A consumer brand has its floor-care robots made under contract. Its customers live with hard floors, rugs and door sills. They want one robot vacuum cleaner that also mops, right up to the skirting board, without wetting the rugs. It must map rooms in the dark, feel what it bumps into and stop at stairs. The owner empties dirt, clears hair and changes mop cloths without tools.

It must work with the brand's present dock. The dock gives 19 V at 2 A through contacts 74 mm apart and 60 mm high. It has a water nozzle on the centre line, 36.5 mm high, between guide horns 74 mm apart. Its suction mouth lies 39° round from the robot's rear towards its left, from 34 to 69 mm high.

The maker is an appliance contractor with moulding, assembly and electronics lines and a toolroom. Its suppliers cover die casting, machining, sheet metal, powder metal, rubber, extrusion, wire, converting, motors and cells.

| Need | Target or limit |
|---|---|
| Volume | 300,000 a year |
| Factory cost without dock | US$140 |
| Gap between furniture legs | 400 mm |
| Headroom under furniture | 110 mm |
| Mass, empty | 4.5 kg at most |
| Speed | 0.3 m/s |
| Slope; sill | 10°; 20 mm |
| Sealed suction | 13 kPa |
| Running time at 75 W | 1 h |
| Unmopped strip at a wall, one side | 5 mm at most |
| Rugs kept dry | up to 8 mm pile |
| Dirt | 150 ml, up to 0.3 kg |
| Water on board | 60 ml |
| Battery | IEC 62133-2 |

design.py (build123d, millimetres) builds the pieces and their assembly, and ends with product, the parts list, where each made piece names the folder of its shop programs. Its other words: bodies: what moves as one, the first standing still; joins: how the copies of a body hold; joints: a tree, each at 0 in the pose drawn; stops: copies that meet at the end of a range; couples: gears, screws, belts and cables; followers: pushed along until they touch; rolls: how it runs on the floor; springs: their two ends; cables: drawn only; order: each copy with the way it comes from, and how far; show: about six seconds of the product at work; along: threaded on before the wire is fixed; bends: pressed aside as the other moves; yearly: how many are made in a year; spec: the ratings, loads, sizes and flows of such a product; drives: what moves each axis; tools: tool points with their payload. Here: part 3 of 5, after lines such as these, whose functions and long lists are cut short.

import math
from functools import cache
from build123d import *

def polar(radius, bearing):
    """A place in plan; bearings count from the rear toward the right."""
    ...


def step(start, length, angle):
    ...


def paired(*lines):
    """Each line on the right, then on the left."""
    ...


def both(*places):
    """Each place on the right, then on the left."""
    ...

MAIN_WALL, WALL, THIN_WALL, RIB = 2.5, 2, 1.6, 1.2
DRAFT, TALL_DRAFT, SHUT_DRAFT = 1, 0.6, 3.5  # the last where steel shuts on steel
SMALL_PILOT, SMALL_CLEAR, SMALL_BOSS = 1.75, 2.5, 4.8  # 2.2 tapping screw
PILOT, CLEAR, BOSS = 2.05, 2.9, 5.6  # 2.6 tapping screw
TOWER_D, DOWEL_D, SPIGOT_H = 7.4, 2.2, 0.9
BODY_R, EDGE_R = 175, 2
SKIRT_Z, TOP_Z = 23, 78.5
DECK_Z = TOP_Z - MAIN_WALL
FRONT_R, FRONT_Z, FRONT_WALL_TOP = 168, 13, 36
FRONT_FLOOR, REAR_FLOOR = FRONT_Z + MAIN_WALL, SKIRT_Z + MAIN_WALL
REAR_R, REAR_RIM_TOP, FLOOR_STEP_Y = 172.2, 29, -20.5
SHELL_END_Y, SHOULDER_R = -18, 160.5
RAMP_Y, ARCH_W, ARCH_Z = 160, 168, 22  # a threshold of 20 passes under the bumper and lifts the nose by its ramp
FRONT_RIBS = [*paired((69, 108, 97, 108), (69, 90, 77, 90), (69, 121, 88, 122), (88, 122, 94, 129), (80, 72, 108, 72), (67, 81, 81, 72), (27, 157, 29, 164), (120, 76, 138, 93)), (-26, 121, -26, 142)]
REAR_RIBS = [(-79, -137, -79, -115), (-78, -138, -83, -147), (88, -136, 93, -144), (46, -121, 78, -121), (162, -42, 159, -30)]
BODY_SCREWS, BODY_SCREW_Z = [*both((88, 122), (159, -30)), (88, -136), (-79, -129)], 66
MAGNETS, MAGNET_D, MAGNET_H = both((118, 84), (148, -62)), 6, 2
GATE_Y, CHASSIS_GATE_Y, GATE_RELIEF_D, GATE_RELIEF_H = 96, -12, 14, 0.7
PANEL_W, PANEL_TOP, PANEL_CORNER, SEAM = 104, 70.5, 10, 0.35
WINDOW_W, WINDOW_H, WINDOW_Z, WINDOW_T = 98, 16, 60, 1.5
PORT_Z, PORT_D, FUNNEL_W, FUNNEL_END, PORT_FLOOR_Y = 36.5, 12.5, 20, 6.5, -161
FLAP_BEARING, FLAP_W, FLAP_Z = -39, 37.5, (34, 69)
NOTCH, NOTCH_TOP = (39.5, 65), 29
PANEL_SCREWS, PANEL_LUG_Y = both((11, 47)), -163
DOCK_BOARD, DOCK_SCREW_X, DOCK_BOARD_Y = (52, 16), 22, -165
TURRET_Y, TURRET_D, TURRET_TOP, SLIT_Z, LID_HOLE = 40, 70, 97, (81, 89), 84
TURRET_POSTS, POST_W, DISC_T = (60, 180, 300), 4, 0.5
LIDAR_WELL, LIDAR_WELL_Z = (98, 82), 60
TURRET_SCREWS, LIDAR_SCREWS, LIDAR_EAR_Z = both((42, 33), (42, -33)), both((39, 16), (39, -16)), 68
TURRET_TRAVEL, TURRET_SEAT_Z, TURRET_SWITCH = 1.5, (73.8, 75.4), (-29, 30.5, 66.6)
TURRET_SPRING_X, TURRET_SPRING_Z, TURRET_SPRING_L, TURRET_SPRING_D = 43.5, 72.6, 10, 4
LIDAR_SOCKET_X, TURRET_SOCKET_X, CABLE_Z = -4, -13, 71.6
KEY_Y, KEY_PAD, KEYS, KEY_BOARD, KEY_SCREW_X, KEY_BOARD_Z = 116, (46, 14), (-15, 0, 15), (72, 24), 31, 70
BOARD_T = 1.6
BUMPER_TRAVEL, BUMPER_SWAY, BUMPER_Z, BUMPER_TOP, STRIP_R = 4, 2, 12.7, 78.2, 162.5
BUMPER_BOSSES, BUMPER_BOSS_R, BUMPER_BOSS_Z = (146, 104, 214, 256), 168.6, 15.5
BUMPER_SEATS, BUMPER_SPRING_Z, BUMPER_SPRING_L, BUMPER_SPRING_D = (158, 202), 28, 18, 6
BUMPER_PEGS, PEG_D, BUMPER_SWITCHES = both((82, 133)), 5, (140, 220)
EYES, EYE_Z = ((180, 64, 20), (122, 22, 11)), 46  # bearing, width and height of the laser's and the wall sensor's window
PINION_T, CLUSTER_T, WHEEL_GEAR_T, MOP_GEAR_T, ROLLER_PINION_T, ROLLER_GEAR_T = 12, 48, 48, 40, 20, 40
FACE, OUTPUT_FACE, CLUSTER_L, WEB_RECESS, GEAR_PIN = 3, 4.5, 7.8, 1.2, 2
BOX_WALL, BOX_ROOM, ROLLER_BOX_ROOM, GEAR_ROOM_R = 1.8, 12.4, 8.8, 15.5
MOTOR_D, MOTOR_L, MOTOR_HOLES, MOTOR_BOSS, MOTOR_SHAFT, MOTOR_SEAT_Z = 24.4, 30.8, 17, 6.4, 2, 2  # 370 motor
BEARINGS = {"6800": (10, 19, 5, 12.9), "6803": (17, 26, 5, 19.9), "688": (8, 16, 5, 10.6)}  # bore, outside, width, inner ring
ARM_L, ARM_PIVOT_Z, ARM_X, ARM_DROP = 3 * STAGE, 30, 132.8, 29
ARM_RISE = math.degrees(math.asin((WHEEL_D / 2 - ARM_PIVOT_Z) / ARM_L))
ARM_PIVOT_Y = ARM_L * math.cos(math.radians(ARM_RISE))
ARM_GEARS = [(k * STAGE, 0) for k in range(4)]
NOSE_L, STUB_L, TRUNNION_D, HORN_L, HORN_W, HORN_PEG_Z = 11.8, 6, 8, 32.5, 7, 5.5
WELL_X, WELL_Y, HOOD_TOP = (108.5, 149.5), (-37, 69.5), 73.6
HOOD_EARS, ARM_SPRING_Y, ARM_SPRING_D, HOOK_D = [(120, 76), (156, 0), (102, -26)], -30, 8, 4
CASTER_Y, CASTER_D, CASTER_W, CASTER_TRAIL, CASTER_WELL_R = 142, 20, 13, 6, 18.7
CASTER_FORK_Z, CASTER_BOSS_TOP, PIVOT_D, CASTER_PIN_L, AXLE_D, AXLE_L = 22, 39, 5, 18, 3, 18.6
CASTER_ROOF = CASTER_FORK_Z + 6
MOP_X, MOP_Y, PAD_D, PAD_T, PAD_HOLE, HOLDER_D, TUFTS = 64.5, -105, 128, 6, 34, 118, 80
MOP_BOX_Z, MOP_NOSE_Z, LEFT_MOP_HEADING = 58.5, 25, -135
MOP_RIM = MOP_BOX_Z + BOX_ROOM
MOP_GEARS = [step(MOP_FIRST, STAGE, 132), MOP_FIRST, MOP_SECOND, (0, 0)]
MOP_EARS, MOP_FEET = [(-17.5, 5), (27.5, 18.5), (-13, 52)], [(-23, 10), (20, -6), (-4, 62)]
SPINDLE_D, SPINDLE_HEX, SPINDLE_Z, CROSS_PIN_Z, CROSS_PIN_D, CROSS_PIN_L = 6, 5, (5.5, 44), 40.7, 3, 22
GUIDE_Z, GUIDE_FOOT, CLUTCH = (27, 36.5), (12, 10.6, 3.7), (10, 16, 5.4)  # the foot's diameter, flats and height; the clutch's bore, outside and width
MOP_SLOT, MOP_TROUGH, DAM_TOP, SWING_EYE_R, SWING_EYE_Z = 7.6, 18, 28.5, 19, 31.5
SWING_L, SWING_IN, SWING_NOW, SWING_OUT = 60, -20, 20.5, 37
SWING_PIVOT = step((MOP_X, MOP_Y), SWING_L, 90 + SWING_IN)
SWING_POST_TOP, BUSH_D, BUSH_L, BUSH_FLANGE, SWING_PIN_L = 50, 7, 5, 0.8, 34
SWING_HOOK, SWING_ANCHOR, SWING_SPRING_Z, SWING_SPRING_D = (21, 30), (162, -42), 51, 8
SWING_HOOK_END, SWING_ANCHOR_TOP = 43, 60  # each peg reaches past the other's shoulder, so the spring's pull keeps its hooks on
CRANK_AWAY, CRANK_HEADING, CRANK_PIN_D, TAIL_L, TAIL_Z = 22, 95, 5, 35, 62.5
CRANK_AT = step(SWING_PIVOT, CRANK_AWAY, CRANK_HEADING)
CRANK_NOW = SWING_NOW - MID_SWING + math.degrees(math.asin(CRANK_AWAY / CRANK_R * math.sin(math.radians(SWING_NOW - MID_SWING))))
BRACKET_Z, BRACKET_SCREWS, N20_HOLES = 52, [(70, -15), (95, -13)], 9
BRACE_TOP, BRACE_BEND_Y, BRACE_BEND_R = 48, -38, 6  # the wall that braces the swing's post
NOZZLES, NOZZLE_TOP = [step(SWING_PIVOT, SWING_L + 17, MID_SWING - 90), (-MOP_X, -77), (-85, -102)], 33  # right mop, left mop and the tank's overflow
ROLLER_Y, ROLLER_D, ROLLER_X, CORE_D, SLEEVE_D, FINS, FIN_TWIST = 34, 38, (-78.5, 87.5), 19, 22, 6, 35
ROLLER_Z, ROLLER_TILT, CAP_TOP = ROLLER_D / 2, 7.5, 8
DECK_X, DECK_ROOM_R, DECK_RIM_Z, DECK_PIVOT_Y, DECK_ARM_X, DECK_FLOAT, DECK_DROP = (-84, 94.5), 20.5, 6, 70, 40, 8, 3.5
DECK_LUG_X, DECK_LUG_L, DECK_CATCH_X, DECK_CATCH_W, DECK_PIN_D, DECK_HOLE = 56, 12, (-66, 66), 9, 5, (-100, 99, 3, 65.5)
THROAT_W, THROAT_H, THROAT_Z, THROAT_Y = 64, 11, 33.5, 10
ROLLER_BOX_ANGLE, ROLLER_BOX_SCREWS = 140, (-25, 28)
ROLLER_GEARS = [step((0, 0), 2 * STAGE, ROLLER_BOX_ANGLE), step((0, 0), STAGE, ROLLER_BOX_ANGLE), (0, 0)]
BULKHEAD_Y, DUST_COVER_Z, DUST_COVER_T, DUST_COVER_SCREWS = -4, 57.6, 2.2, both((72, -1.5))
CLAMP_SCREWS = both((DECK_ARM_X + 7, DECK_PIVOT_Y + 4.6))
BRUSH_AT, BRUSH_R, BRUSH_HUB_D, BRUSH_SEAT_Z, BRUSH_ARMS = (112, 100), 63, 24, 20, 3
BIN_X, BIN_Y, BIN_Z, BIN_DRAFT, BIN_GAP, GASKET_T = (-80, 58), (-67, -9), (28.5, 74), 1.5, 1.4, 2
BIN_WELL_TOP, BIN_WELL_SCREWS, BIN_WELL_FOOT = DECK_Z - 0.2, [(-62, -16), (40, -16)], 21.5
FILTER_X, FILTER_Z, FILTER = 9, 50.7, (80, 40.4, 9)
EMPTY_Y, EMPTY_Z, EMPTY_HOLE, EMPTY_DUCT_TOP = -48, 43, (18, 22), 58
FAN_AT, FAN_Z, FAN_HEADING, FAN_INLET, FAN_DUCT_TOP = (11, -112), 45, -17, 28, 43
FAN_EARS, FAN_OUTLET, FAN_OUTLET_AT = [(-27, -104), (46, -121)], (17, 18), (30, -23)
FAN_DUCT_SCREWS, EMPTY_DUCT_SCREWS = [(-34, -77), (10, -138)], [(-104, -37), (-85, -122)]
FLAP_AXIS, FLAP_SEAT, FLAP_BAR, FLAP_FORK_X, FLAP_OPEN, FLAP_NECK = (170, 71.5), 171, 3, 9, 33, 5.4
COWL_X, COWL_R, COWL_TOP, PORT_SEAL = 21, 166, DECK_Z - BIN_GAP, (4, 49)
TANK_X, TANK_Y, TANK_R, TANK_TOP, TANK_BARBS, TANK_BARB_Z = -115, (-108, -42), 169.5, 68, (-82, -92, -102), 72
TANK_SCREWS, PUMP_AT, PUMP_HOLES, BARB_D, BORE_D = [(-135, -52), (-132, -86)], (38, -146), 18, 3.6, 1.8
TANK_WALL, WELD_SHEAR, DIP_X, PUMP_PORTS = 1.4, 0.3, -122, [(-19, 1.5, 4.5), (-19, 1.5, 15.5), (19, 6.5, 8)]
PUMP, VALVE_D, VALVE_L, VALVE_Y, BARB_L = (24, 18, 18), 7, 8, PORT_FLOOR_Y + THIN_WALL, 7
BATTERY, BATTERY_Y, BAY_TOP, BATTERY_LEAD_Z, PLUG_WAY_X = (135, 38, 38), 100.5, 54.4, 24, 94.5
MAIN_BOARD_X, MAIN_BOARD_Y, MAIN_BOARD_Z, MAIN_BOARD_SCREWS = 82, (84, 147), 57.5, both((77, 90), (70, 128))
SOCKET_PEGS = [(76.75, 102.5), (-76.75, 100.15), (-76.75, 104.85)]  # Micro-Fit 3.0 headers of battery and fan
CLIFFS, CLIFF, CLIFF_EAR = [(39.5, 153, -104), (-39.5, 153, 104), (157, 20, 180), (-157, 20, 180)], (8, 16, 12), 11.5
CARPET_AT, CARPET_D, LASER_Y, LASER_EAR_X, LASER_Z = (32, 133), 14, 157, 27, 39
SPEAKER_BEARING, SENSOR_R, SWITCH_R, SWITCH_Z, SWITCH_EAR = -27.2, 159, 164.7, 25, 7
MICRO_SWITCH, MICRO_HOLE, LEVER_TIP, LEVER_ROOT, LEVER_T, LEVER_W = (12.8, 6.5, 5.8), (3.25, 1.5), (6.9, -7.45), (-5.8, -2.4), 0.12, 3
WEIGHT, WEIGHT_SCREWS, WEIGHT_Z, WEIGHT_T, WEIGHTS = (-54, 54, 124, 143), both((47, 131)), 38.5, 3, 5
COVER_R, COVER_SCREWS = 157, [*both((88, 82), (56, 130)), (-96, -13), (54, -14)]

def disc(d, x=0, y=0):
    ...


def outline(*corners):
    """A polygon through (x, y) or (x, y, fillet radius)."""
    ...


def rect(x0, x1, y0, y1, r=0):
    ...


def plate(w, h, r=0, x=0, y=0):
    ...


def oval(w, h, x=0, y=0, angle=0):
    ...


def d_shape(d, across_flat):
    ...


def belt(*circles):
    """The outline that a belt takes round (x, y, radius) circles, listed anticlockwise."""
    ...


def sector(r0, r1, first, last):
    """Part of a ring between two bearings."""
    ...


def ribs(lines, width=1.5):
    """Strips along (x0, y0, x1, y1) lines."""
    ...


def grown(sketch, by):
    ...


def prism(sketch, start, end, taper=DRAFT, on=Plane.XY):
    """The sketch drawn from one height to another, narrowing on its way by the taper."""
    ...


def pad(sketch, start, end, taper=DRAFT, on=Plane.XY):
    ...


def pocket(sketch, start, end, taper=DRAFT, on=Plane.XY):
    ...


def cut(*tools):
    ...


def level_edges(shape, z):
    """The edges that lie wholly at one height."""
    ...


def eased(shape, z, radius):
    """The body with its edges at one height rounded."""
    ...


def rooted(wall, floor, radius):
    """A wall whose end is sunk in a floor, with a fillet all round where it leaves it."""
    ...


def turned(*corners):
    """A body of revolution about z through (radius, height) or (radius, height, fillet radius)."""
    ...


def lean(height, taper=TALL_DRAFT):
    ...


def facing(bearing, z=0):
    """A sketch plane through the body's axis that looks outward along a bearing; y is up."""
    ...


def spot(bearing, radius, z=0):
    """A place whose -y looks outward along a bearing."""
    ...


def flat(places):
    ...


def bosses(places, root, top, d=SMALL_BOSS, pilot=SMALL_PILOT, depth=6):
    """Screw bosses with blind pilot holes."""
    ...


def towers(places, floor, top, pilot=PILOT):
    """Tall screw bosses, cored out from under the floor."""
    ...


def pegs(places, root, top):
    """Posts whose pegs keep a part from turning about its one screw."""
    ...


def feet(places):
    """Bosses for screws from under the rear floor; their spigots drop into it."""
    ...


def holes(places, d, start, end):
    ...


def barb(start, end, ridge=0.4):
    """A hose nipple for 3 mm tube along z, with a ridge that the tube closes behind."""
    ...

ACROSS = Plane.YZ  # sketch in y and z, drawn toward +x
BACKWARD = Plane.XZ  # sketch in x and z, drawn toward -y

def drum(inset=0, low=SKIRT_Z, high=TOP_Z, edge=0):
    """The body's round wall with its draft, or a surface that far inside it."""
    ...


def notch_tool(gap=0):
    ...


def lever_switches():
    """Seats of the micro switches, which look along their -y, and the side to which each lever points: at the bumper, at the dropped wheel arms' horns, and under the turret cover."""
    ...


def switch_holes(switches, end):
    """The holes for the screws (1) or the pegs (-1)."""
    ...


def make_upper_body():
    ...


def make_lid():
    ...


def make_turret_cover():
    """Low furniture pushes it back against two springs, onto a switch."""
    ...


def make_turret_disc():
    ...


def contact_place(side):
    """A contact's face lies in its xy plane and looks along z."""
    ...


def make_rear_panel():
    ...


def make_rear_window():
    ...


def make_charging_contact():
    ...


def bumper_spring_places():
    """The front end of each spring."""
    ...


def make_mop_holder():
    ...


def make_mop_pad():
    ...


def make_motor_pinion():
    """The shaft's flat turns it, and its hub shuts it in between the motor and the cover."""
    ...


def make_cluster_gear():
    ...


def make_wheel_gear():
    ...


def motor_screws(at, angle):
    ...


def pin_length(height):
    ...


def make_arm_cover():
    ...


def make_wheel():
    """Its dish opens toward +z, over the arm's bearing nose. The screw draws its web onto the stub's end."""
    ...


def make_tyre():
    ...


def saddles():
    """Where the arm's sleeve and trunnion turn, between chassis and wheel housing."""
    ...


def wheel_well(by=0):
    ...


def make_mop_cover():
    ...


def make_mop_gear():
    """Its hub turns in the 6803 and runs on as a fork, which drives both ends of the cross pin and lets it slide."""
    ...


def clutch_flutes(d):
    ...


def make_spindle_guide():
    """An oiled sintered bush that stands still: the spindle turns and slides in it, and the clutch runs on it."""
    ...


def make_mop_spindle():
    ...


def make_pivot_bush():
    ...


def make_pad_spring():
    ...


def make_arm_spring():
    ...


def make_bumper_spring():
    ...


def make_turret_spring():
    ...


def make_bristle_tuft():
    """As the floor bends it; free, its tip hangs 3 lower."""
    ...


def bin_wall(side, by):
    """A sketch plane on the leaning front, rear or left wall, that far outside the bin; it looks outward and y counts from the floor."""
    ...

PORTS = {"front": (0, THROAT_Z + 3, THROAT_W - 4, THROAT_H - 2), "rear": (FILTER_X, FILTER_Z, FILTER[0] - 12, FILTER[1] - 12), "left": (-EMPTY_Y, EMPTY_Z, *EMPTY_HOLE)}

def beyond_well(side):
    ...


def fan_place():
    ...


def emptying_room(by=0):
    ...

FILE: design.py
def flap_seat_tool():
    return prism(plate(EMPTY_HOLE[0], EMPTY_HOLE[1] - 3, 3, 0, EMPTY_Z + 3.5), FLAP_SEAT - 3, FLAP_SEAT + 4, 0, facing(FLAP_BEARING))


def make_emptying_duct():
    """A cowl round its mouth seals on the shell, so that the open port draws on the duct alone."""
    at_flap, (r, z), seat = Rot(0, 0, FLAP_BEARING), FLAP_AXIS, EMPTY_HOLE[0] / 2 + 1 + THIN_WALL
    cowl = rect(-COWL_X - 1.3, COWL_X + 1.3, -BODY_R - 5, 0.8 - COWL_R, 1.6) - rect(1.3 - COWL_X, COWL_X - 1.3, -BODY_R - 10, -COWL_R - 0.8, THIN_WALL / 2)
    with BuildPart() as duct:
        add(emptying_room(THIN_WALL))
        for (x, y), to in zip(EMPTY_DUCT_SCREWS, ((-100, -46), (-96, -118))):
            pad(belt((x, y, 1), (*to, 1)), REAR_FLOOR, REAR_FLOOR + 6)
        feet(EMPTY_DUCT_SCREWS)
        with Locations(at_flap):
            for x in (-FLAP_FORK_X, FLAP_FORK_X):  # the flap's pins lie between these posts and the wall
                pad(rect(x - 1, x + 1, -r - 0.6, -r + 3.6), z + FLAP_BAR / 2, EMPTY_DUCT_TOP - 1, -TALL_DRAFT)
            pocket(oval(FLAP_BAR + 6.3, FLAP_BAR + 0.3, -r, z + 3, 90), -12, 12, 0, ACROSS)
            pocket(rect(-40, 40, -200, 1 - FLAP_SEAT), REAR_FLOOR, EMPTY_DUCT_TOP, 0)
            pad(rect(-seat - 0.3, seat + 0.3, -FLAP_SEAT - 0.08, 2.1 - FLAP_SEAT), REAR_FLOOR, EMPTY_DUCT_TOP + 3, TALL_DRAFT)
            add(prism(cowl, COWL_TOP, REAR_FLOOR, -TALL_DRAFT) & drum(MAIN_WALL + BIN_GAP))
        cut(emptying_room() & prism(at_flap * rect(-150, 150, 1.9 - FLAP_SEAT, 0), REAR_FLOOR, z, TALL_DRAFT), beyond_well("left"), flap_seat_tool())
        for side in (1, -1):  # where the cowl leaves the duct
            root = at_flap * Pos(side * seat, -COWL_R, EMPTY_Z)
            fillet(duct.edges().sort_by_distance(root.position)[:2], THIN_WALL / 2)
    return duct.part


def make_port_seal():
    with BuildPart() as strip:
        pad(plate(*PORT_SEAL), 0, GASKET_T, 0)
    return strip.part


def port_seal_places():
    """On the cowl's two cheeks, and along its top."""
    z = (REAR_FLOOR + COWL_TOP) / 2 + 0.1
    r = BODY_R - MAIN_WALL - BIN_GAP - lean(z - SKIRT_Z)
    cheeks = [facing(FLAP_BEARING + side * math.degrees(math.asin(COWL_X / r)), z).offset(r).location * Rot(-TALL_DRAFT, 0, 0) for side in (1, -1)]
    return [*cheeks, spot(FLAP_BEARING, COWL_R, COWL_TOP) * Rot(0, 0, 90)]


# Water tank

def tank_outline(by=0):
    r, x, (y0, y1) = TANK_R + by, TANK_X + by, (TANK_Y[0] - by, TANK_Y[1] + by)
    edge = lambda y: (-math.sqrt(r * r - y * y), y)
    with BuildSketch() as sketch:
        with BuildLine():
            ThreePointArc(edge(y1), edge((y0 + y1) / 2), edge(y0))
            Polyline(edge(y0), (x, y0), (x, y1), edge(y1))
        make_face()
        fillet(sketch.vertices(), 4 + by)
    return sketch.sketch


def tank_nipples():
    """The nipples of outlet, inlet and overflow on the lid, each with its bore along +x. The overflow also vents the tank."""
    places = [Plane((TANK_X, y, TANK_BARB_Z - TANK_TOP), x_dir=(0, 1, 0), z_dir=(1, 0, 0)) for y in TANK_BARBS]
    return [(barb(-1, BARB_L).moved(p.location), prism(disc(BORE_D), DIP_X - TANK_X, BARB_L + 1, 0, p)) for p in places]


def make_water_tank():
    with BuildPart() as tank:
        pad(tank_outline(), TANK_TOP, REAR_FLOOR, TALL_DRAFT)
        pocket(tank_outline(-TANK_WALL), TANK_TOP, REAR_FLOOR + TANK_WALL, TALL_DRAFT)
        feet(TANK_SCREWS)
    return tank.part


def make_tank_lid():
    elbow, foot = TANK_BARB_Z - TANK_TOP, REAR_FLOOR + TANK_WALL + 1.5 - TANK_TOP
    with BuildPart() as lid:
        pad(tank_outline(), 0, TANK_WALL, 0)
        pad(tank_outline(WELD_SHEAR - TANK_WALL) - tank_outline(-2.6), 0, -1.6, TALL_DRAFT)  # shear joint: the ultrasonic weld melts what overlaps the tank's wall
        pad(tank_outline(-0.1 - TANK_WALL) - tank_outline(-2.55), -1.6, -2.6, TALL_DRAFT)  # its lead-in
        pad(disc(6.8, DIP_X, TANK_BARBS[0]), 0, foot, TALL_DRAFT)  # dip pipe
        for y, low, (nipple, bore) in zip(TANK_BARBS, (foot, 0, 0), tank_nipples()):
            pad(rect(DIP_X - 3.2, TANK_X, y - 3, y + 3, 0.5), 1, elbow + 2.4)
            add(nipple)
            pocket(disc(3.4, DIP_X, y), elbow + 1.1, low, -TALL_DRAFT)
            cut(bore)
    return lid.part


# Chassis

def mop_place(side):
    """The right or left mop drive, seen from the floor."""
    if side > 0:
        return Location(SWING_PIVOT, SWING_NOW) * Pos(0, -SWING_L)
    return Location((-MOP_X, MOP_Y), LEFT_MOP_HEADING)


def cliff_places():
    return [Location((x, y, FRONT_Z + 0.5), turn) for x, y, turn in CLIFFS]


def swing_eyes():
    """Seats of the optical switches, which look along their -y at the mop tower swung out and swung in."""
    return [Location((*SWING_PIVOT, SWING_EYE_Z), angle) * Location((0, -SWING_L), turn) * Pos(0, SWING_EYE_R) for angle, turn in ((SWING_OUT, -90), (SWING_IN, 115))]


def mop_ways(width):
    """Openings round the right spindle's path and the left spindle."""
    with BuildSketch() as sketch:
        with Locations(SWING_PIVOT):
            SlotArc(Edge.make_circle(SWING_L, start_angle=SWING_IN - 90, end_angle=SWING_OUT - 90), width)
        add(disc(width, -MOP_X, MOP_Y))
    return sketch.sketch


def swing_brace():
    """A wall in plan, from the bulkhead through the bracket's two towers to the swing's post. It takes the crank's push and the spring's pull."""
    (left, _), (right, _) = BRACKET_SCREWS
    middle = outline((left, BULKHEAD_Y), (left, BRACE_BEND_Y, BRACE_BEND_R), SWING_PIVOT, (right, BRACE_BEND_Y, BRACE_BEND_R), (right, BULKHEAD_Y))
    return grown(middle, THIN_WALL / 2) - grown(middle, -THIN_WALL / 2)


def wall_sensor_place():
    return spot(EYES[1][0], SENSOR_R, EYE_Z - 5)


def speaker_place():
    return spot(SPEAKER_BEARING, 166, SWING_EYE_Z)


def ears(places, reach):
    return [p * Pos(0, reach) for p in places]


def battery_bay(by=0):
    return plate(BATTERY[0] + 1.6 + 2 * by, BATTERY[1] + 1.6 + 2 * by, 2 + by, 0, BATTERY_Y)


def battery_cable_way():
    """Open to below, so that the pack comes out with its plug in and is unplugged outside."""
    return prism(rect(BATTERY[0] / 2 - 4, PLUG_WAY_X, BATTERY_Y - 6.5, BATTERY_Y + 6.5), FRONT_Z, BAY_TOP + 1, SHUT_DRAFT)


def nose_ramp(by=0):
    """What lies ahead of the ramp's face, or of a face that far behind it."""
    y = RAMP_Y - by
    return prism(outline((y, FRONT_Z), (y + 14, FRONT_Z), (y + 14, FRONT_Z + 14)), -56, 56, 0, ACROSS)


def chassis_front(by=0):
    """The front tub in plan, with room for the bumper's bosses."""
    scallops = [disc(14.5 - 2 * by, x, y - BUMPER_TRAVEL / 2) for x, y in (polar(BUMPER_BOSS_R, b) for b in BUMPER_BOSSES + BUMPER_SEATS)]
    return (disc(2 * (FRONT_R + by)) & rect(-200, 200, FLOOR_STEP_Y - MAIN_WALL - by, 200)) - scallops


def tub_room():
    with BuildSketch() as plan:
        add(chassis_front(-MAIN_WALL))
        fillet(plan.vertices(), 1.6)
    return eased(prism(plan.sketch, FRONT_WALL_TOP, FRONT_FLOOR, TALL_DRAFT), FRONT_FLOOR, MAIN_WALL / 2)


def spring_notch(x, y):
    """The bed of a bumper spring, and its way through the tub's wall."""
    seat, bed = y - BUMPER_SPRING_L, BUMPER_SPRING_Z - 3.2
    return prism(rect(x - 3.4, x + 3.4, seat - 1, y - 6), bed, FRONT_WALL_TOP, -SHUT_DRAFT) & prism(rect(x - 5, x + 5, seat, y), bed, FRONT_WALL_TOP, -TALL_DRAFT)


def switch_notches():
    return [prism(plate(21, 7), SWITCH_Z, FRONT_WALL_TOP, -SHUT_DRAFT).moved(spot(bearing, FRONT_R - 1)) for bearing in BUMPER_SWITCHES]

def make_chassis():
    sides = (1, -1)
    hand = lambda shape, side: shape if side > 0 else shape.mirror(Plane.YZ)
    with BuildPart() as chassis:
        # Front tub and the raised rear floor over the mops
        pad(chassis_front(), FRONT_WALL_TOP, FRONT_Z, TALL_DRAFT)
        pocket(rect(-200, 200, -30, SHELL_END_Y), REAR_FLOOR, FRONT_WALL_TOP, 0)
        pad(disc(2 * REAR_R) & rect(-200, 200, -200, FLOOR_STEP_Y - 0.5), SKIRT_Z, REAR_FLOOR, 0)
        fillet(level_edges(chassis.part, SKIRT_Z).filter_by(Axis.X).sort_by(SortBy.LENGTH)[-1], MAIN_WALL / 2)
        pad(sector(REAR_R - THIN_WALL, REAR_R, FLAP_BEARING + 8, 82) + sector(REAR_R - THIN_WALL, REAR_R, -82, FLAP_BEARING - 8), REAR_FLOOR, REAR_RIM_TOP)
        add(notch_tool(SEAM) & drum(0.4) - prism(disc(2 * REAR_R - 2), SKIRT_Z - 1, NOTCH_TOP, -DRAFT))
        cut(tub_room())
        add(nose_ramp(1.4 * MAIN_WALL) & prism(chassis_front(-1), FRONT_Z + 1, FRONT_WALL_TOP, 0))
        pad(ribs(FRONT_RIBS), FRONT_FLOOR - 1, FRONT_FLOOR + 6, TALL_DRAFT)
        pad(ribs(REAR_RIBS), REAR_FLOOR - 1, DAM_TOP, TALL_DRAFT)
        for bulkhead in paired((THROAT_W / 2 + 6, BULKHEAD_Y, WELL_X[0] - 4, BULKHEAD_Y)):
            add(rooted(prism(ribs([bulkhead], MAIN_WALL), FRONT_FLOOR - 1, DUST_COVER_Z, TALL_DRAFT), FRONT_FLOOR, MAIN_WALL / 2))
        # Wheel openings with the lower halves of the arms' bearings
        for side in sides:
            add(hand(prism(wheel_well(WALL), ARM_PIVOT_Z, REAR_FLOOR - 1, -TALL_DRAFT), side))
            add(hand(rooted(prism(wheel_well(WALL) & rect(0, 200, FLOOR_STEP_Y - 0.5, 200), ARM_PIVOT_Z, FRONT_FLOOR - 1, -TALL_DRAFT), FRONT_FLOOR, WALL / 2), side))
            cut(hand(prism(wheel_well(), ARM_PIVOT_Z, FRONT_Z, -TALL_DRAFT), side), *(hand(s, side) for s in saddles()))
        bosses(both(*HOOD_EARS[:2]), FRONT_FLOOR - 1, ARM_PIVOT_Z, BOSS, PILOT, 13)
        bosses(both(HOOD_EARS[2]), REAR_FLOOR - 1, ARM_PIVOT_Z, BOSS, PILOT, 7)
        # Roller opening, the deck's cradles and its rests
        pocket(rect(*DECK_HOLE, 3), FRONT_Z, FRONT_FLOOR, 0)
        cradle_top = ROLLER_Z + DECK_PIN_D / 2 + 0.2
        for side in sides:
            for x in (DECK_ARM_X + 2, DECK_ARM_X + 8):
                pad(rect(*sorted((side * x, side * (x + WALL))), DECK_PIVOT_Y - 4.3, DECK_PIVOT_Y + 4.6), cradle_top, FRONT_FLOOR - 1, -DRAFT)
        lug_y = ROLLER_Y - DECK_ROOM_R - WALL - DECK_LUG_L
        with Locations(*both((DECK_LUG_X, lug_y + 2.4))):
            pocket(plate(10, 6), FRONT_FLOOR, ROLLER_Z - (DECK_PIVOT_Y - lug_y) * math.sin(math.radians(DECK_DROP)), 0)
        bosses(CLAMP_SCREWS, FRONT_FLOOR - 1, cradle_top, 4.6, SMALL_PILOT, 7)
        pocket(oval(DECK_PIN_D + 6.3, DECK_PIN_D + 0.3, DECK_PIVOT_Y, ROLLER_Z + 3, 90), -DECK_ARM_X - 12, DECK_ARM_X + 12, 0, ACROSS)
        # Battery bay, caster well, side brush seat and carpet sensor's sleeve
        add(rooted(eased(prism(battery_bay(WALL), FRONT_FLOOR - 1, BAY_TOP, TALL_DRAFT), BAY_TOP, WALL / 2), FRONT_FLOOR, WALL / 2))
        with Locations((0, CASTER_Y)):
            roof, top, r = CASTER_ROOF, CASTER_BOSS_TOP, BUSH_D / 2 - 0.04
            add(rooted(turned((0, FRONT_FLOOR - 1), (CASTER_WELL_R + THIN_WALL, FRONT_FLOOR - 1), (CASTER_WELL_R + 1.4, roof + WALL, 2.4), (5.6, roof + WALL, WALL / 2), (5.5, top), (0, top)), FRONT_FLOOR, THIN_WALL / 2))
            cut(turned((0, FRONT_Z), (CASTER_WELL_R, FRONT_Z), (CASTER_WELL_R - 0.2, roof, THIN_WALL / 2), (r + 0.3, roof), (r, roof + 0.3), (r, roof + BUSH_L), (3, roof + BUSH_L), (3, top - BUSH_L), (r, top - BUSH_L), (r, top - 0.3), (r + 0.3, top), (0, top)))
        cut(eased(prism(battery_bay(), FRONT_Z, BAY_TOP - WALL, TALL_DRAFT), BAY_TOP - WALL, WALL / 2))
        cut(battery_cable_way())
        with Locations(BRUSH_AT):
            pad(disc(BRUSH_HUB_D + 7), FRONT_FLOOR - 1, BRUSH_SEAT_Z + WALL)
            pocket(disc(BRUSH_HUB_D + 3), FRONT_Z, BRUSH_SEAT_Z)
            pocket(disc(7.1), BRUSH_SEAT_Z, BRUSH_SEAT_Z + WALL, 0)
        holes(motor_screws(BRUSH_AT, 0), 3.3, BRUSH_SEAT_Z, BRUSH_SEAT_Z + WALL)
        with Locations(CARPET_AT):
            pad(disc(CARPET_D + 6.4), FRONT_FLOOR - 1, FRONT_FLOOR + 6)
            pocket(disc(CARPET_D + 3), FRONT_FLOOR + 6, FRONT_FLOOR, 0)
            pocket(disc(CARPET_D), FRONT_Z, FRONT_FLOOR, 0)
        # Slots for the bare spindles, in dammed troughs that drain back through them, and the water nozzles
        pad(mop_ways(MOP_TROUGH + 2 * RIB), REAR_FLOOR, DAM_TOP, 0)
        pocket(mop_ways(MOP_TROUGH), DAM_TOP, SKIRT_Z + 1.4, 0)
        pocket(mop_ways(MOP_SLOT), SKIRT_Z, REAR_FLOOR, 0)
        with Locations(*NOZZLES):
            add(barb(REAR_FLOOR, NOZZLE_TOP, 0.2))
            pocket(disc(BORE_D), SKIRT_Z, NOZZLE_TOP, 0)
        # Swing pivot with its brace, and the spring's anchor
        for floor, end in ((REAR_FLOOR, -200), (FRONT_FLOOR, 200)):
            add(rooted(prism(swing_brace() & rect(0, 200, FLOOR_STEP_Y - 1, end), BRACE_TOP, floor - 1, -TALL_DRAFT), floor, WALL / 4))
        with Locations(SWING_PIVOT):
            pad(disc(9.4), SWING_POST_TOP, REAR_FLOOR - 1, -TALL_DRAFT)
            cut(turned((0, SKIRT_Z), (3, SKIRT_Z), (2.8, SWING_POST_TOP - 12), (PIVOT_D / 2 - 0.03, SWING_POST_TOP - 12), (PIVOT_D / 2 - 0.03, SWING_POST_TOP - 0.4), (PIVOT_D / 2 + 0.3, SWING_POST_TOP), (0, SWING_POST_TOP)))
        with Locations(SWING_ANCHOR):
            add(turned((0, REAR_FLOOR - 1), (3.9, REAR_FLOOR - 1), (3.6, SWING_SPRING_Z - 5), (HOOK_D / 2, SWING_SPRING_Z - 4), (HOOK_D / 2 - 0.15, SWING_ANCHOR_TOP), (0, SWING_ANCHOR_TOP)))
            pocket(disc(4.6), SKIRT_Z, SWING_SPRING_Z - 7)
        # Towers and bosses
        for places, floor, top in ((BODY_SCREWS[:2], FRONT_FLOOR, BODY_SCREW_Z), (BODY_SCREWS[2:], REAR_FLOOR, BODY_SCREW_Z), (MAIN_BOARD_SCREWS, FRONT_FLOOR, MAIN_BOARD_Z), (BRACKET_SCREWS, FRONT_FLOOR, BRACKET_Z), (DUST_COVER_SCREWS, FRONT_FLOOR, DUST_COVER_Z),
                                   (FAN_EARS, REAR_FLOOR, FAN_Z + 10), ([mop_place(-1) * Pos(*p) for p in MOP_FEET], REAR_FLOOR, MOP_RIM - 2.4), (both((LASER_EAR_X, LASER_Y)), FRONT_FLOOR, LASER_Z), (WEIGHT_SCREWS, FRONT_FLOOR, WEIGHT_Z)):
            towers(places, floor, top)
        towers(ears([wall_sensor_place()], 9), FRONT_FLOOR, EYE_Z - 5, SMALL_PILOT)
        bosses(BIN_WELL_SCREWS, FRONT_FLOOR - 1, BIN_WELL_FOOT, BOSS, PILOT, 7)
        bosses(switch_holes(lever_switches()[:2], 1), FRONT_FLOOR - 1, SWITCH_Z, depth=8)
        bosses([*ears(swing_eyes(), SWITCH_EAR), *ears([speaker_place()], 8)], REAR_FLOOR - 1, SWING_EYE_Z)
        for places, floor, top in ((switch_holes(lever_switches()[:2], -1), FRONT_FLOOR, SWITCH_Z), ([*swing_eyes(), speaker_place()], REAR_FLOOR, SWING_EYE_Z), ([wall_sensor_place()], FRONT_FLOOR, EYE_Z - 5)):
            pegs(places, floor - 1, top)
        bosses(ears(cliff_places(), CLIFF_EAR), FRONT_FLOOR - 1, FRONT_FLOOR + 7)
        with Locations(*cliff_places()):
            pocket(plate(CLIFF[0] + 0.4, CLIFF[1] + 0.4, 1), -0.5, MAIN_WALL + 1, 0)
        with Locations(*COVER_SCREWS):
            add(turned((0, FRONT_FLOOR - 1), (6, FRONT_FLOOR - 1), (5.9, FRONT_Z + 4.4), (BOSS / 2, FRONT_Z + 4.4), (BOSS / 2 - 0.1, FRONT_Z + 10.4), (0, FRONT_Z + 10.4)))
            cut(turned((0, FRONT_Z), (4.5, FRONT_Z), (4.4, FRONT_Z + 2.4), (PILOT / 2, FRONT_Z + 2.4), (PILOT / 2, FRONT_Z + 9.2), (0, FRONT_Z + 9.2)))
        holes([*FAN_DUCT_SCREWS, *EMPTY_DUCT_SCREWS, *TANK_SCREWS, *pump_screws()], SMALL_CLEAR, SKIRT_Z, REAR_FLOOR)
        holes([*FAN_DUCT_SCREWS, *EMPTY_DUCT_SCREWS, *TANK_SCREWS], SMALL_BOSS + 0.3, REAR_FLOOR - SPIGOT_H - 0.05, REAR_FLOOR)
        with Locations(PUMP_AT):
            pad(plate(PUMP[0] + 0.4 + 2 * RIB, PUMP[1] + 0.4 + 2 * RIB, 2 + RIB) - plate(PUMP[0] + 0.4, PUMP[1] + 0.4, 2), REAR_FLOOR, REAR_FLOOR + 1.8, 3)
        # Lugs of the rear panel, which also cuts the rim
        pocket(rect(-PANEL_W / 2 - 1, PANEL_W / 2 + 1, -180, -155), REAR_FLOOR, REAR_RIM_TOP, 0)
        for x, z in PANEL_SCREWS:
            pad(rect(x - 3.2, x + 3.2, PANEL_LUG_Y, PANEL_LUG_Y + WALL, 0.4), z + 3, REAR_FLOOR - 1, -TALL_DRAFT)
            gusset = outline((PANEL_LUG_Y + 1, REAR_FLOOR - 1), (PANEL_LUG_Y + 13, REAR_FLOOR - 1), (PANEL_LUG_Y + WALL, z - 3), (PANEL_LUG_Y + 1, z - 3))
            add(prism(gusset, x - 2, x + 2, 0, ACROSS) & prism(plate(THIN_WALL, 30, 0, x, PANEL_LUG_Y), z, REAR_FLOOR - 1, -TALL_DRAFT))
            pocket(oval(SMALL_CLEAR + 6, SMALL_CLEAR, x, z + 3, 90), -PANEL_LUG_Y - 3, 1 - PANEL_LUG_Y, 0, BACKWARD)
        # Bumper: diamond slots, whose flanks turn a push from the side rearward, spring cradles and the switches' notches
        for x, y in BUMPER_PEGS:
            corners = ((0, 0.1), (-BUMPER_SWAY, BUMPER_TRAVEL / 2), (0, BUMPER_TRAVEL - 0.1), (BUMPER_SWAY, BUMPER_TRAVEL / 2))
            pocket(belt(*((x + aside, y - back, PEG_D / 2 + 0.15) for aside, back in corners)), FRONT_Z, FRONT_FLOOR + MAIN_WALL / 2, 0)
        for x, y in bumper_spring_places():
            seat = y - BUMPER_SPRING_L
            pad(rect(x - 5, x + 5, seat - THIN_WALL, seat + 7.4, 1), BUMPER_SPRING_Z + 4, FRONT_FLOOR - 1, -TALL_DRAFT)
            cut(spring_notch(x, y))
            pocket(rect(x - 3.3, x + 3.3, seat + 0.1, seat + 6.4) - plate(RIB, 30, 0, x, seat), BUMPER_SPRING_Z - 3.2, FRONT_FLOOR, TALL_DRAFT)
        cut(*switch_notches(), nose_ramp())
    return chassis.part


def make_dust_cover():
    """Shuts the roller's bay off from the electronics."""
    x, bay, top = WELL_X[0] - WALL - 0.4, battery_bay(WALL).bounding_box(), DUST_COVER_Z + DUST_COVER_T
    half = [(x, BULKHEAD_Y - 1.5, 2), (x, 68, 2), (bay.max.X, 68, 3), (bay.max.X, bay.min.Y + 3.4, 2)]
    with BuildPart() as cover:
        pad(outline(*half, *((-x, *rest) for x, *rest in reversed(half))), DUST_COVER_Z, top, 0)
        pad(plate(2 * bay.max.X - 4, THIN_WALL, 0, 0, bay.min.Y + 2), DUST_COVER_Z, BAY_TOP)
        pad(plate(THROAT_W + 11, WALL, 0, 0, BULKHEAD_Y), DUST_COVER_Z, THROAT_Z + THROAT_H + 3)  # tongue over the bellows
        roots = level_edges(cover.part, DUST_COVER_Z).filter_by(Axis.X).filter_by_position(Axis.Y, BULKHEAD_Y, bay.min.Y + 2)
        fillet(roots.filter_by(lambda edge: edge.length > THROAT_W), WALL / 2)
        holes(DUST_COVER_SCREWS, CLEAR, DUST_COVER_Z, top)
    return cover.part


def pump_screws():
    return [(PUMP_AT[0] + side * PUMP_HOLES / 2, PUMP_AT[1]) for side in (1, -1)]


def make_bottom_cover():
    low = FRONT_Z - MAIN_WALL
    with BuildPart() as cover:
        with BuildSketch(Plane.XY.offset(low)):
            add(disc(2 * COVER_R) & (rect(-WELL_X[0], WELL_X[0], FLOOR_STEP_Y - WALL, 200, 4) + rect(-134, 134, WELL_Y[1] + 1, 200, 4)))
            add([disc(2 * CASTER_WELL_R, 0, CASTER_Y) + plate(20, 20, 0, 0, COVER_R), belt((*BRUSH_AT, BRUSH_HUB_D / 2 + 3), (BRUSH_AT[0] + 20, BRUSH_AT[1] + 10, BRUSH_HUB_D / 2 + 3))], mode=Mode.SUBTRACT)
            add([rect(*DECK_HOLE, 3), disc(CARPET_D, *CARPET_AT)], mode=Mode.SUBTRACT)
            add([oval(32, 18, x, y + 4.5, 90) for x, y in BUMPER_PEGS] + [Location((x, y), turn) * plate(CLIFF[0] + 5, CLIFF[1] + 1, 2) for x, y, turn in CLIFFS[:2]], mode=Mode.SUBTRACT)
        extrude(amount=MAIN_WALL)
        cut(turned((COVER_R - 2.2, low), (COVER_R + 0.8, low), (COVER_R + 0.8, low + 3)))  # carries the nose's ramp on
        pocket(disc(GATE_RELIEF_D, 0, CHASSIS_GATE_Y), FRONT_Z, FRONT_Z - GATE_RELIEF_H, 70)  # clears the vestige of the chassis' gate
        with Locations(*COVER_SCREWS):
            pad(disc(8.6), FRONT_Z, FRONT_Z + 2.4)
            pocket(disc(5.6), low, FRONT_Z + 0.6)
            pocket(disc(CLEAR), low, FRONT_Z + 2.4, 0)
    return cover.part


def make_counterweight():
    """With bin, tank and pads full, the stack keeps the centre of mass 12 ahead of the axle: the caster stays down on a 10 degree slope."""
    with BuildPart() as weight:
        pad(rect(*WEIGHT, 2), 0, WEIGHT_T, 0)
        holes(WEIGHT_SCREWS, 3, 0, WEIGHT_T)
        pocket(oval(24, 12, 0, CASTER_Y + 6, 90), 0, WEIGHT_T, 0)
    return weight.part


# Circuit boards

def main_board_corners():
    (y0, y1), x = MAIN_BOARD_Y, MAIN_BOARD_X
    return [(-x, y0), (x, y0), (x, 112), (x - 5, 117), (x - 5, 132), (x - 20, y1), (20 - x, y1), (5 - x, 132), (5 - x, 117), (-x, 112)]


def board(shape, screws, d):
    with BuildPart() as laminate:
        pad(shape, 0, BOARD_T, 0)
        holes(screws, d, 0, BOARD_T)
    return laminate.part


def make_main_board():
    return board(outline(*main_board_corners()) - [disc(3, *peg) for peg in SOCKET_PEGS], MAIN_BOARD_SCREWS, 2.7)


def make_key_board():
    return board(plate(*KEY_BOARD), both((KEY_SCREW_X, 0)), 2.7)


def make_dock_board():
    return board(plate(*DOCK_BOARD), both((DOCK_SCREW_X, 0)), 2.7)


# Bought parts, modelled by their outsides

def pan_screw(d, length, head_d, head_h, point):
    with BuildPart() as screw:
        add(turned((0, -length), (d * (0.1 if point > d / 2 else 0.38), -length), (d / 2, point - length), (d / 2, 0), (head_d / 2, 0), (head_d / 2, head_h * 0.55), (head_d * 0.32, head_h), (0, head_h)))
        pocket(plate(d, d / 5) + plate(d / 5, d), head_h, head_h * 0.45, 0)
    return screw.part


def tapping_screw(d, length):
    return pan_screw(d, length, 1.9 * d, 0.83 * d, 0.8 * d)


def dowel(d, length):
    with BuildPart() as pin:
        add(turned((0, 0), (0.4 * d, 0), (d / 2, 0.1 * d), (d / 2, length - 0.1 * d), (0.4 * d, length), (0, length)))
    return pin.part


def ring(bore, outside, width):
    with BuildPart() as part:
        pad(disc(outside) - disc(bore), 0, width, 0)
    return part.part


def bearing_rings(name):
    bore, outside, width, inner = BEARINGS[name]
    land = outside / 2 - (inner - bore) / 2
    with BuildPart() as outer:
        add(turned((land, 0), (outside / 2, 0), (outside / 2, width), (land, width), (land, width - 0.3), (inner / 2 + 0.05, width - 0.3), (inner / 2 + 0.05, 0.3), (land, 0.3)))
    return ring(bore, inner, width), outer.part


def make_clutch():
    with BuildPart() as clutch:
        pad(disc(CLUTCH[1]) - disc(CLUTCH[0] - 0.06) - clutch_flutes(1.2), 0, CLUTCH[2], 0)  # its sprung rollers press on the shaft
    return clutch.part


def make_magnet():
    r = MAGNET_D / 2
    with BuildPart() as part:
        add(turned((0, 0), (r - 0.15, 0), (r, 0.2), (r, MAGNET_H - 0.2), (r - 0.15, MAGNET_H), (0, MAGNET_H)))
    return part.part


def motor_can(encoder):
    """A 370 motor; its face is z = 0."""
    r = MOTOR_D / 2
    with BuildPart() as can:
        add(turned((0, -MOTOR_L), (r, -MOTOR_L, 0.6), (r, 0, 0.8), (MOTOR_BOSS / 2, 0), (MOTOR_BOSS / 2, 1.5), (0, 1.5)))
        holes(motor_screws((0, 0), 0), 3, 0, -3.5)
        if encoder:
            pad(disc(MOTOR_D - 1), -MOTOR_L, -MOTOR_L - 1.2, 0)
            pad(plate(10, 3.6, 0, 0, 8.4), -MOTOR_L - 1.2, -MOTOR_L - 4.2, 0)  # six-way socket
        else:
            with Locations(*motor_screws((0, 0), 90)):
                pad(plate(2.4, 0.6), -MOTOR_L, -MOTOR_L - 2.5, 0)
        pocket(disc(MOTOR_SHAFT + 0.1), 1.5, -MOTOR_L - 2, 0)
    return can.part


def motor_shaft(encoder):
    with BuildPart() as shaft:
        pad(d_shape(MOTOR_SHAFT, MOTOR_SHAFT - 0.5), 10, 1.7, 0)
        pad(disc(MOTOR_SHAFT), 1.7, -MOTOR_L - (1.5 if encoder else 0.5), 0)
        pad(disc(11 if encoder else 4), -MOTOR_L - (1.5 if encoder else 0.2), -MOTOR_L - (4 if encoder else 0.8), 0)
    return shaft.part


def make_swing_motor():
    with BuildPart() as motor:
        pad(plate(12, 10), 0, -9, 0)
        pad(disc(12) & plate(12, 10), -9, -24, 0)
        pad(disc(4), 0, 0.7, 0)
        with Locations((4, 0), (-4, 0)):
            pad(plate(0.4, 1.6), -24, -25.5, 0)
        holes(both((N20_HOLES / 2, 0)), 1.6, 0, -3)
        pocket(disc(3.1), 0.7, -8, 0)
    return motor.part


def gearmotor_shaft(d, length, flat_from, groove=0):
    with BuildPart() as shaft:
        pad(disc(d), -7.9, flat_from, 0)
        pad(d_shape(d, d - 0.5), flat_from, length, 0)
        if groove:
            pocket(disc(d + 1) - disc(d - 1.1), groove, groove + 1.5, 0)
    return shaft.part


def make_brush_motor():
    with BuildPart() as motor:
        add(turned((0, -40), (12.2, -40, 0.8), (12.2, -19), (12.5, -19), (12.5, 0, 0.5), (3.5, 0), (3.5, 2), (0, 2)))
        with Locations(*motor_screws((0, 0), 90)):
            pad(plate(2.4, 0.6), -40, -42.5, 0)
        holes(motor_screws((0, 0), 0), 3, 0, -4.5)
        pocket(disc(4.1), 2, -8, 0)
    return motor.part


def make_fan_housing():
    """A centrifugal blower that draws from below; z = 0 is its underside."""
    (x, y), (w, h) = FAN_OUTLET_AT, FAN_OUTLET
    home = fan_place().inverse()
    volute = lambda by: belt((-1, 1, 28.5 + by), (-2, -2, 29 + by)) + rect(-2, x - 6 + by, y - w / 2 - by + 1.2, y + w / 2 + by - 1.2)
    with BuildPart() as fan:
        pad(volute(1.2), 0, 22, 0)
        fillet(fan.faces().sort_by(Axis.Z)[-1].edges(), 1)
        pad(plate(w, h, 2, y, 11), 0, x, 0, ACROSS)
        pad(disc(40), 22, 26, 10)
        pad(plate(26, 22, 3), 26, 27.6, 0)  # driver board
        pad(plate(4, 9, 0, -14.5), 24, 29, 0)  # four-way socket
        for ear in flat([home * Pos(*p) for p in FAN_EARS]):
            pad(belt((*ear, 3.8), (0, 0, 8)), 10, 12, 0)
            holes([ear], CLEAR, 10, 12)
        pocket(volute(0), 1.5, 20.5, 0)
        pocket(plate(w - 2.4, h - 2.4, 1, y, 11), 0, x, 0, ACROSS)
        pocket(disc(FAN_INLET - 2), 0, 1.5, 0)
        pocket(disc(3.1), 20, 25.5, 0)
    return fan.part


def make_fan_impeller():
    with BuildPart() as impeller:
        add(turned((0, 12), (4, 13), (12, 18), (24, 18), (24, 19.5), (1.5, 19.5), (1.5, 25.4), (0, 25.4)))
        with PolarLocations(17.5, 9):
            pad(Rot(0, 0, -50) * plate(14, 1), 4, 18.5, 0)
        pad(disc(48) - disc(FAN_INLET - 2), 3, 4, 0)
    return impeller.part


def make_lidar_base():
    low = LIDAR_WELL_Z + WALL + 0.5
    with BuildPart() as base:
        pad(disc(64), low, DECK_Z + 1, 0)
        for x, y in LIDAR_SCREWS:
            pad(belt((x, y, 3.4), (0, 0, 8)), LIDAR_EAR_Z, LIDAR_EAR_Z + WALL, 0)
        holes(LIDAR_SCREWS, SMALL_CLEAR, LIDAR_EAR_Z, LIDAR_EAR_Z + WALL)
        pad(plate(9, 5, 0, LIDAR_SOCKET_X, 32), CABLE_Z - 2.5, CABLE_Z + 2.5, 0)  # four-way socket
        pocket(disc(20.1), DECK_Z + 1, low + 4, 0)
    return base.part


def make_lidar_head():
    with BuildPart() as head:
        add(turned((0, LIDAR_WELL_Z + 6.6), (10, LIDAR_WELL_Z + 6.6), (10, DECK_Z + 1.5), (30.5, DECK_Z + 1.5), (30.5, TURRET_TOP - 4, 1.5), (0, TURRET_TOP - 4)))
        for x in (-9, 9):  # laser and receiver
            pocket(disc(6.5, x, sum(SLIT_Z) / 2), -27, -33, 0, BACKWARD)
    return head.part


def make_battery():
    length, width, height = BATTERY
    with BuildPart() as pack:
        pad(plate(width, height, 9, 0, height / 2), -length / 2, length / 2, 0, ACROSS)
        pad(plate(10, 8, 0, 0, BATTERY_LEAD_Z - FRONT_Z), 0, length / 2 + 8, 0, ACROSS)  # three-way latching socket
    return pack.part


def make_pump():
    with BuildPart() as pump:
        pad(plate(*PUMP[:2], 2), 0, PUMP[2], 0)
        pad(disc(12, -3, 8), 12, 27, 0, ACROSS)
        for x, y, z in PUMP_PORTS:
            add(barb(0, x).moved(ACROSS.location * Pos(y, z)))
        holes(both((PUMP_HOLES / 2, 0)), SMALL_PILOT, 0, 6.5)
    return pump.part


def make_check_valve():
    """Lets the dock's water in along z, and none out."""
    with BuildPart() as valve:
        pad(disc(VALVE_D), 0, VALVE_L, 0)
        add(barb(VALVE_L, VALVE_L + BARB_L))
        pocket(disc(BORE_D), 0, VALVE_L + BARB_L, 0)
    return valve.part


def eared(shape, height, ear, ear_z=0):
    """A sensor's case with a screw ear, and a hole for a peg if it stands on its underside."""
    pad(shape, 0, height, 0)
    pad(belt((0, 0, 2.8), (0, ear, 2.8)), ear_z, ear_z + THIN_WALL, 0)
    holes([(0, ear)], SMALL_CLEAR, ear_z, ear_z + THIN_WALL)
    if not ear_z:
        holes([(0, 0)], DOWEL_D + 0.15, 0, 2.4)


def make_micro_switch():
    length, width, height = MICRO_SWITCH
    with BuildPart() as case:
        pad(plate(length, width, 0.3), 0, height, 0)
        pad(rect(-length / 2 - 3, 0, -1, 3), 0.9, height - 0.9, 0)  # two-way socket
        holes(both(MICRO_HOLE), DOWEL_D + 0.15, 0, height)
        cut(make_switch_lever())
    return case.part


def make_switch_lever():
    """Its root is held in a slot of the case."""
    (x, y), (root, deep), t, bend, middle = LEVER_TIP, LEVER_ROOT, LEVER_T, -MICRO_SWITCH[1] / 2 - LEVER_T, MICRO_SWITCH[2] / 2
    with BuildPart() as lever:
        pad(outline((root, deep), (root, bend - t), (x, y), (x, y + t), (root + t, bend - 0.05), (root + t, deep)), middle - LEVER_W / 2, middle + LEVER_W / 2, 0)
    return lever.part


def make_cliff_sensor():
    with BuildPart() as sensor:
        eared(plate(*CLIFF[:2], 1), CLIFF[2], CLIFF_EAR, FRONT_FLOOR + 7 - FRONT_Z - 0.5)
        holes([(0, 4), (0, -4)], 5, 0, 1)
    return sensor.part


def make_optical_switch():
    with BuildPart() as switch:
        eared(plate(5.6, 8, 0.5), 6, SWITCH_EAR)
        pocket(plate(3, 2, 0, 0, 3), 3.5, 4, 0, BACKWARD)
    return switch.part


def make_wall_sensor():
    with BuildPart() as sensor:
        eared(plate(18, 9, 1), 10, 9)
        for x in (-4.5, 4.5):
            pocket(disc(5, x, 5), 3.5, 4.5, 0, BACKWARD)
    return sensor.part


def make_speaker():
    with BuildPart() as speaker:
        eared(plate(20, 7, 1.5), 22, 8)
        pocket(disc(16, 0, 12), 2.7, 3.5, 0, BACKWARD)
    return speaker.part


def make_line_laser():
    with BuildPart() as laser:
        pad(plate(44, 13, 2), 0, 14, 0)
        pad(oval(2 * LASER_EAR_X + 7, 7), 0, WALL, 0)
        holes(both((LASER_EAR_X, 0)), CLEAR, 0, WALL)
        for x, d in ((-15, 6), (0, 8), (15, 5)):  # laser, receiver and LED
            pocket(disc(d, x, 7), -6.5, -5, 0, BACKWARD)
    return laser.part


def make_carpet_sensor():
    """The transducer in its rubber sleeve."""
    with BuildPart() as sensor:
        add(turned((0, 0), (CARPET_D / 2 + 1.7, 0), (CARPET_D / 2 + 1.7, 8), (CARPET_D / 2 - 1, 8), (CARPET_D / 2 - 1, 11), (0, 11)))
    return sensor.part


def make_filter():
    w, h, t = FILTER
    with BuildPart() as cartridge:
        pad(plate(w, h, 1), 0, t, 0)
        with GridLocations(4, 0, 17, 1):  # pleats
            pocket(plate(2.8, h - 6), t, 2.5, 8)
    return cartridge.part


# Places

SIDES = {"right": 1, "left": -1}
UPSIDE_DOWN = Rot(180, 0, 0)
DECK = Pos(0, ROLLER_Y, ROLLER_Z)
ROLLER_BOX = Plane((DECK_X[0] - BOX_WALL, ROLLER_Y, ROLLER_Z), x_dir=(0, -1, 0), z_dir=(-1, 0, 0)).location
ROLLER = Plane((ROLLER_X[0], ROLLER_Y, ROLLER_Z), x_dir=(0, -1, 0), z_dir=(1, 0, 0)).location
ROLLER_CAP = Plane((DECK_X[1] - WALL - 0.4, ROLLER_Y, ROLLER_Z), x_dir=(0, -1, 0), z_dir=(-1, 0, 0)).location
CASTER_AXLE = Plane((0, CASTER_Y - CASTER_TRAIL, CASTER_D / 2), z_dir=(1, 0, 0)).location
CRANK = Location((*CRANK_AT, BRACKET_Z), CRANK_HEADING + CRANK_NOW)
BRUSH_MOTOR = Pos(*BRUSH_AT, BRUSH_SEAT_Z + WALL) * UPSIDE_DOWN
DOCK_BOARD_AT = Plane((0, DOCK_BOARD_Y + BOARD_T, WINDOW_Z), x_dir=(1, 0, 0), z_dir=(0, -1, 0)).location
ARMS = [Plane((side * ARM_X, ARM_PIVOT_Y, ARM_PIVOT_Z), x_dir=(0, *step((0, 0), 1, 180 - ARM_RISE)), z_dir=(side, 0, 0)).location for side in SIDES.values()]
AXLES = [arm * Pos(ARM_L, 0) for arm in ARMS]
MOPS = [mop_place(side) for side in SIDES.values()]
MOP_BOXES = [mop * Pos(0, 0, MOP_BOX_Z) for mop in MOPS]


def in_mesh(centres, stages):
    """Each shaft's place from the motor to the output, turned so that the teeth mesh. stages: (pinion, wheel) teeth."""
    angles = [0]
    for (a, b), (pinion, wheel) in reversed(list(zip(zip(centres, centres[1:]), stages))):
        toward = math.degrees(math.atan2(a[1] - b[1], a[0] - b[0]))
        angles.insert(0, toward + 180 - 180 / pinion - (angles[0] - toward) * wheel / pinion)
    return [Location(c, angle) for c, angle in zip(centres, angles)]


STAGES = {"wheel": [(PINION_T, CLUSTER_T), (PINION_T, CLUSTER_T), (PINION_T, WHEEL_GEAR_T)], "mop": [(PINION_T, CLUSTER_T), (PINION_T, CLUSTER_T), (PINION_T, MOP_GEAR_T)],
          "roller": [(PINION_T, CLUSTER_T), (ROLLER_PINION_T, ROLLER_GEAR_T)]}
# Shafts of the right and left wheel, the right and left mop, and the roller
TRAINS = [[box * shaft for shaft in in_mesh(centres, STAGES[kind])] for boxes, centres, kind in ((ARMS, ARM_GEARS, "wheel"), (MOP_BOXES, MOP_GEARS, "mop"), ([ROLLER_BOX], ROLLER_GEARS, "roller")) for box in boxes]
MOTORS = [*(arm * Location((0, 0, MOTOR_SEAT_Z), 90) for arm in ARMS), *(box * Pos(*MOP_GEARS[0], MOTOR_SEAT_Z) for box in MOP_BOXES), ROLLER_BOX * Location((*ROLLER_GEARS[0], -THIN_WALL), ROLLER_BOX_ANGLE + 90)]
ROTORS = [train[0] * Pos(0, 0, seat) for train, seat in zip(TRAINS, [MOTOR_SEAT_Z] * 4 + [-THIN_WALL])]
BRUSH_SHAFT = BRUSH_MOTOR * Rot(0, 0, 180)


def at(places, z, turn=Pos()):
    return [Pos(x, y, z) * turn for x, y in flat(places)]


def on(frames, places, z):
    return [frame * place for frame in frames for place in at(places, z)]


def between(start, end):
    return Plane(start, z_dir=Vector(end) - Vector(start)).location


def on_bin_wall(side, by):
    along, z = PORTS[side][:2]
    return bin_wall(side, by).location * Pos(along, z)


ARM_SPRINGS = [[(side * (ARM_X + HORN_PEG_Z), y, ARM_PIVOT_Z + HORN_L) for y in (ARM_PIVOT_Y - HOOK_D / 2 + 0.05, ARM_SPRING_Y + HOOK_D / 2 - 0.05)] for side in SIDES.values()]
TURRET_SPRINGS = [[(x, TURRET_Y + end * TURRET_SPRING_L / 2, TURRET_SPRING_Z) for end in (-1, 1)] for x in (TURRET_SPRING_X, -TURRET_SPRING_X)]
MICRO_SWITCHES = [seat * (Pos() if side > 0 else Location((0, 0, MICRO_SWITCH[2]), (0, 180, 0))) for seat, side in lever_switches()]
BUMPER_SPRINGS = [[(x, y - BUMPER_SPRING_L, BUMPER_SPRING_Z), (x, y, BUMPER_SPRING_Z)] for x, y in bumper_spring_places()]

if __name__ == "__main__":
    small_screw, screw, long_screw, weight_screw = tapping_screw(2.2, 6.5), tapping_screw(2.6, 8), tapping_screw(2.2, 19), tapping_screw(2.6, 22)
    floor_screw, switch_screw, motor_screw, swing_screw = tapping_screw(2.2, 8), tapping_screw(2.2, 11), pan_screw(3, 5, 5.6, 2.4, 0.36), pan_screw(1.6, 4, 3.2, 1.3, 0.2)
    (inner_6800, outer_6800), (inner_6803, outer_6803), (inner_688, outer_688) = (bearing_rings(name) for name in BEARINGS)

    bearings_6800 = [*(axle * Pos(0, 0, z) for axle in AXLES for z in (-5.3, -NOSE_L)), ROLLER_BOX * Pos(0, 0, -5.3)]
    idle_bearing = ROLLER * Pos(0, 0, ROLLER_X[1] - ROLLER_X[0] - 5)
    magnet, gear_pin, washer = make_magnet(), dowel(GEAR_PIN, pin_length(BOX_ROOM)), ring(2.7, 8, 0.8)
    contact, pinion, cluster_gear, wheel_gear, arm_cover, wheel, tyre, arm_spring = make_charging_contact(), make_motor_pinion(), make_cluster_gear(), make_wheel_gear(), make_arm_cover(), make_wheel(), make_tyre(), make_arm_spring()
    mop_cover, mop_gear, spindle, pad_spring, holder, mop_pad, bush = make_mop_cover(), make_mop_gear(), make_mop_spindle(), make_pad_spring(), make_mop_holder(), make_mop_pad(), make_pivot_bush()
    tuft, weight, cliff_sensor, optical_switch, bumper_spring = make_bristle_tuft(), make_counterweight(), make_cliff_sensor(), make_optical_switch(), make_bumper_spring()
    micro_switch, lever, turret_spring, port_seal = make_micro_switch(), make_switch_lever(), make_turret_spring(), make_port_seal()
    wheel_motor, wheel_rotor, motor, rotor = motor_can(True), motor_shaft(True), motor_can(False), motor_shaft(False)
    clutch, guide, seal, cross_pin, hook_tape = make_clutch(), make_spindle_guide(), ring(SPINDLE_D, 10.2, GUIDE_Z[0] - MOP_NOSE_Z), ring(1.2, CROSS_PIN_D + 0.06, CROSS_PIN_L), ring(80, 112, 0.5)
    assembly = Compound(children=[
        Location() * make_chassis(),  # Chassis-1
        Location() * make_upper_body(),  # Upper body-1
        *[p * screw for p in at(BODY_SCREWS, BODY_SCREW_Z + WALL)],  # Body screw
        Location() * make_lid(),  # Lid-1
        *[p * magnet for z in (TOP_Z - MAGNET_H, TOP_Z - 2 * MAGNET_H - 0.2) for p in at(MAGNETS, z)],  # Lid magnet
        Location() * make_bottom_cover(),  # Bottom cover-1
        *[p * screw for p in at(COVER_SCREWS, FRONT_Z + 0.6, UPSIDE_DOWN)],  # Cover screw
        Location() * make_rear_panel(),  # Rear panel-1
        Location() * make_rear_window(),  # Rear window-1
        *[contact_place(side) * contact for side in SIDES.values()],  # Charging contact
        Location((0, VALVE_Y, PORT_Z), (-90, 0, 0)) * make_check_valve(),  # Check valve-1
        DOCK_BOARD_AT * make_dock_board(),  # Dock board-1
        *[Location((x, y, z), (-90, 0, 0)) * small_screw for places, y in ((PANEL_SCREWS, PANEL_LUG_Y + WALL), (both((DOCK_SCREW_X, WINDOW_Z)), DOCK_BOARD_Y + BOARD_T)) for x, z in places],  # Panel screw
        Location((0, TURRET_Y, 0)) * make_turret_cover(),  # Turret cover-1
        Location((0, TURRET_Y, TURRET_TOP - DISC_T)) * make_turret_disc(),  # Turret disc-1
        *[p * washer for p in on([Pos(0, TURRET_Y)], TURRET_SCREWS, TURRET_SEAT_Z[1] + 0.2)],  # Turret washer
        *[p * small_screw for p in on([Pos(0, TURRET_Y)], TURRET_SCREWS, TURRET_SEAT_Z[1] + 1)],  # Turret screw
        *[between(*ends) * turret_spring for ends in TURRET_SPRINGS],  # Turret spring
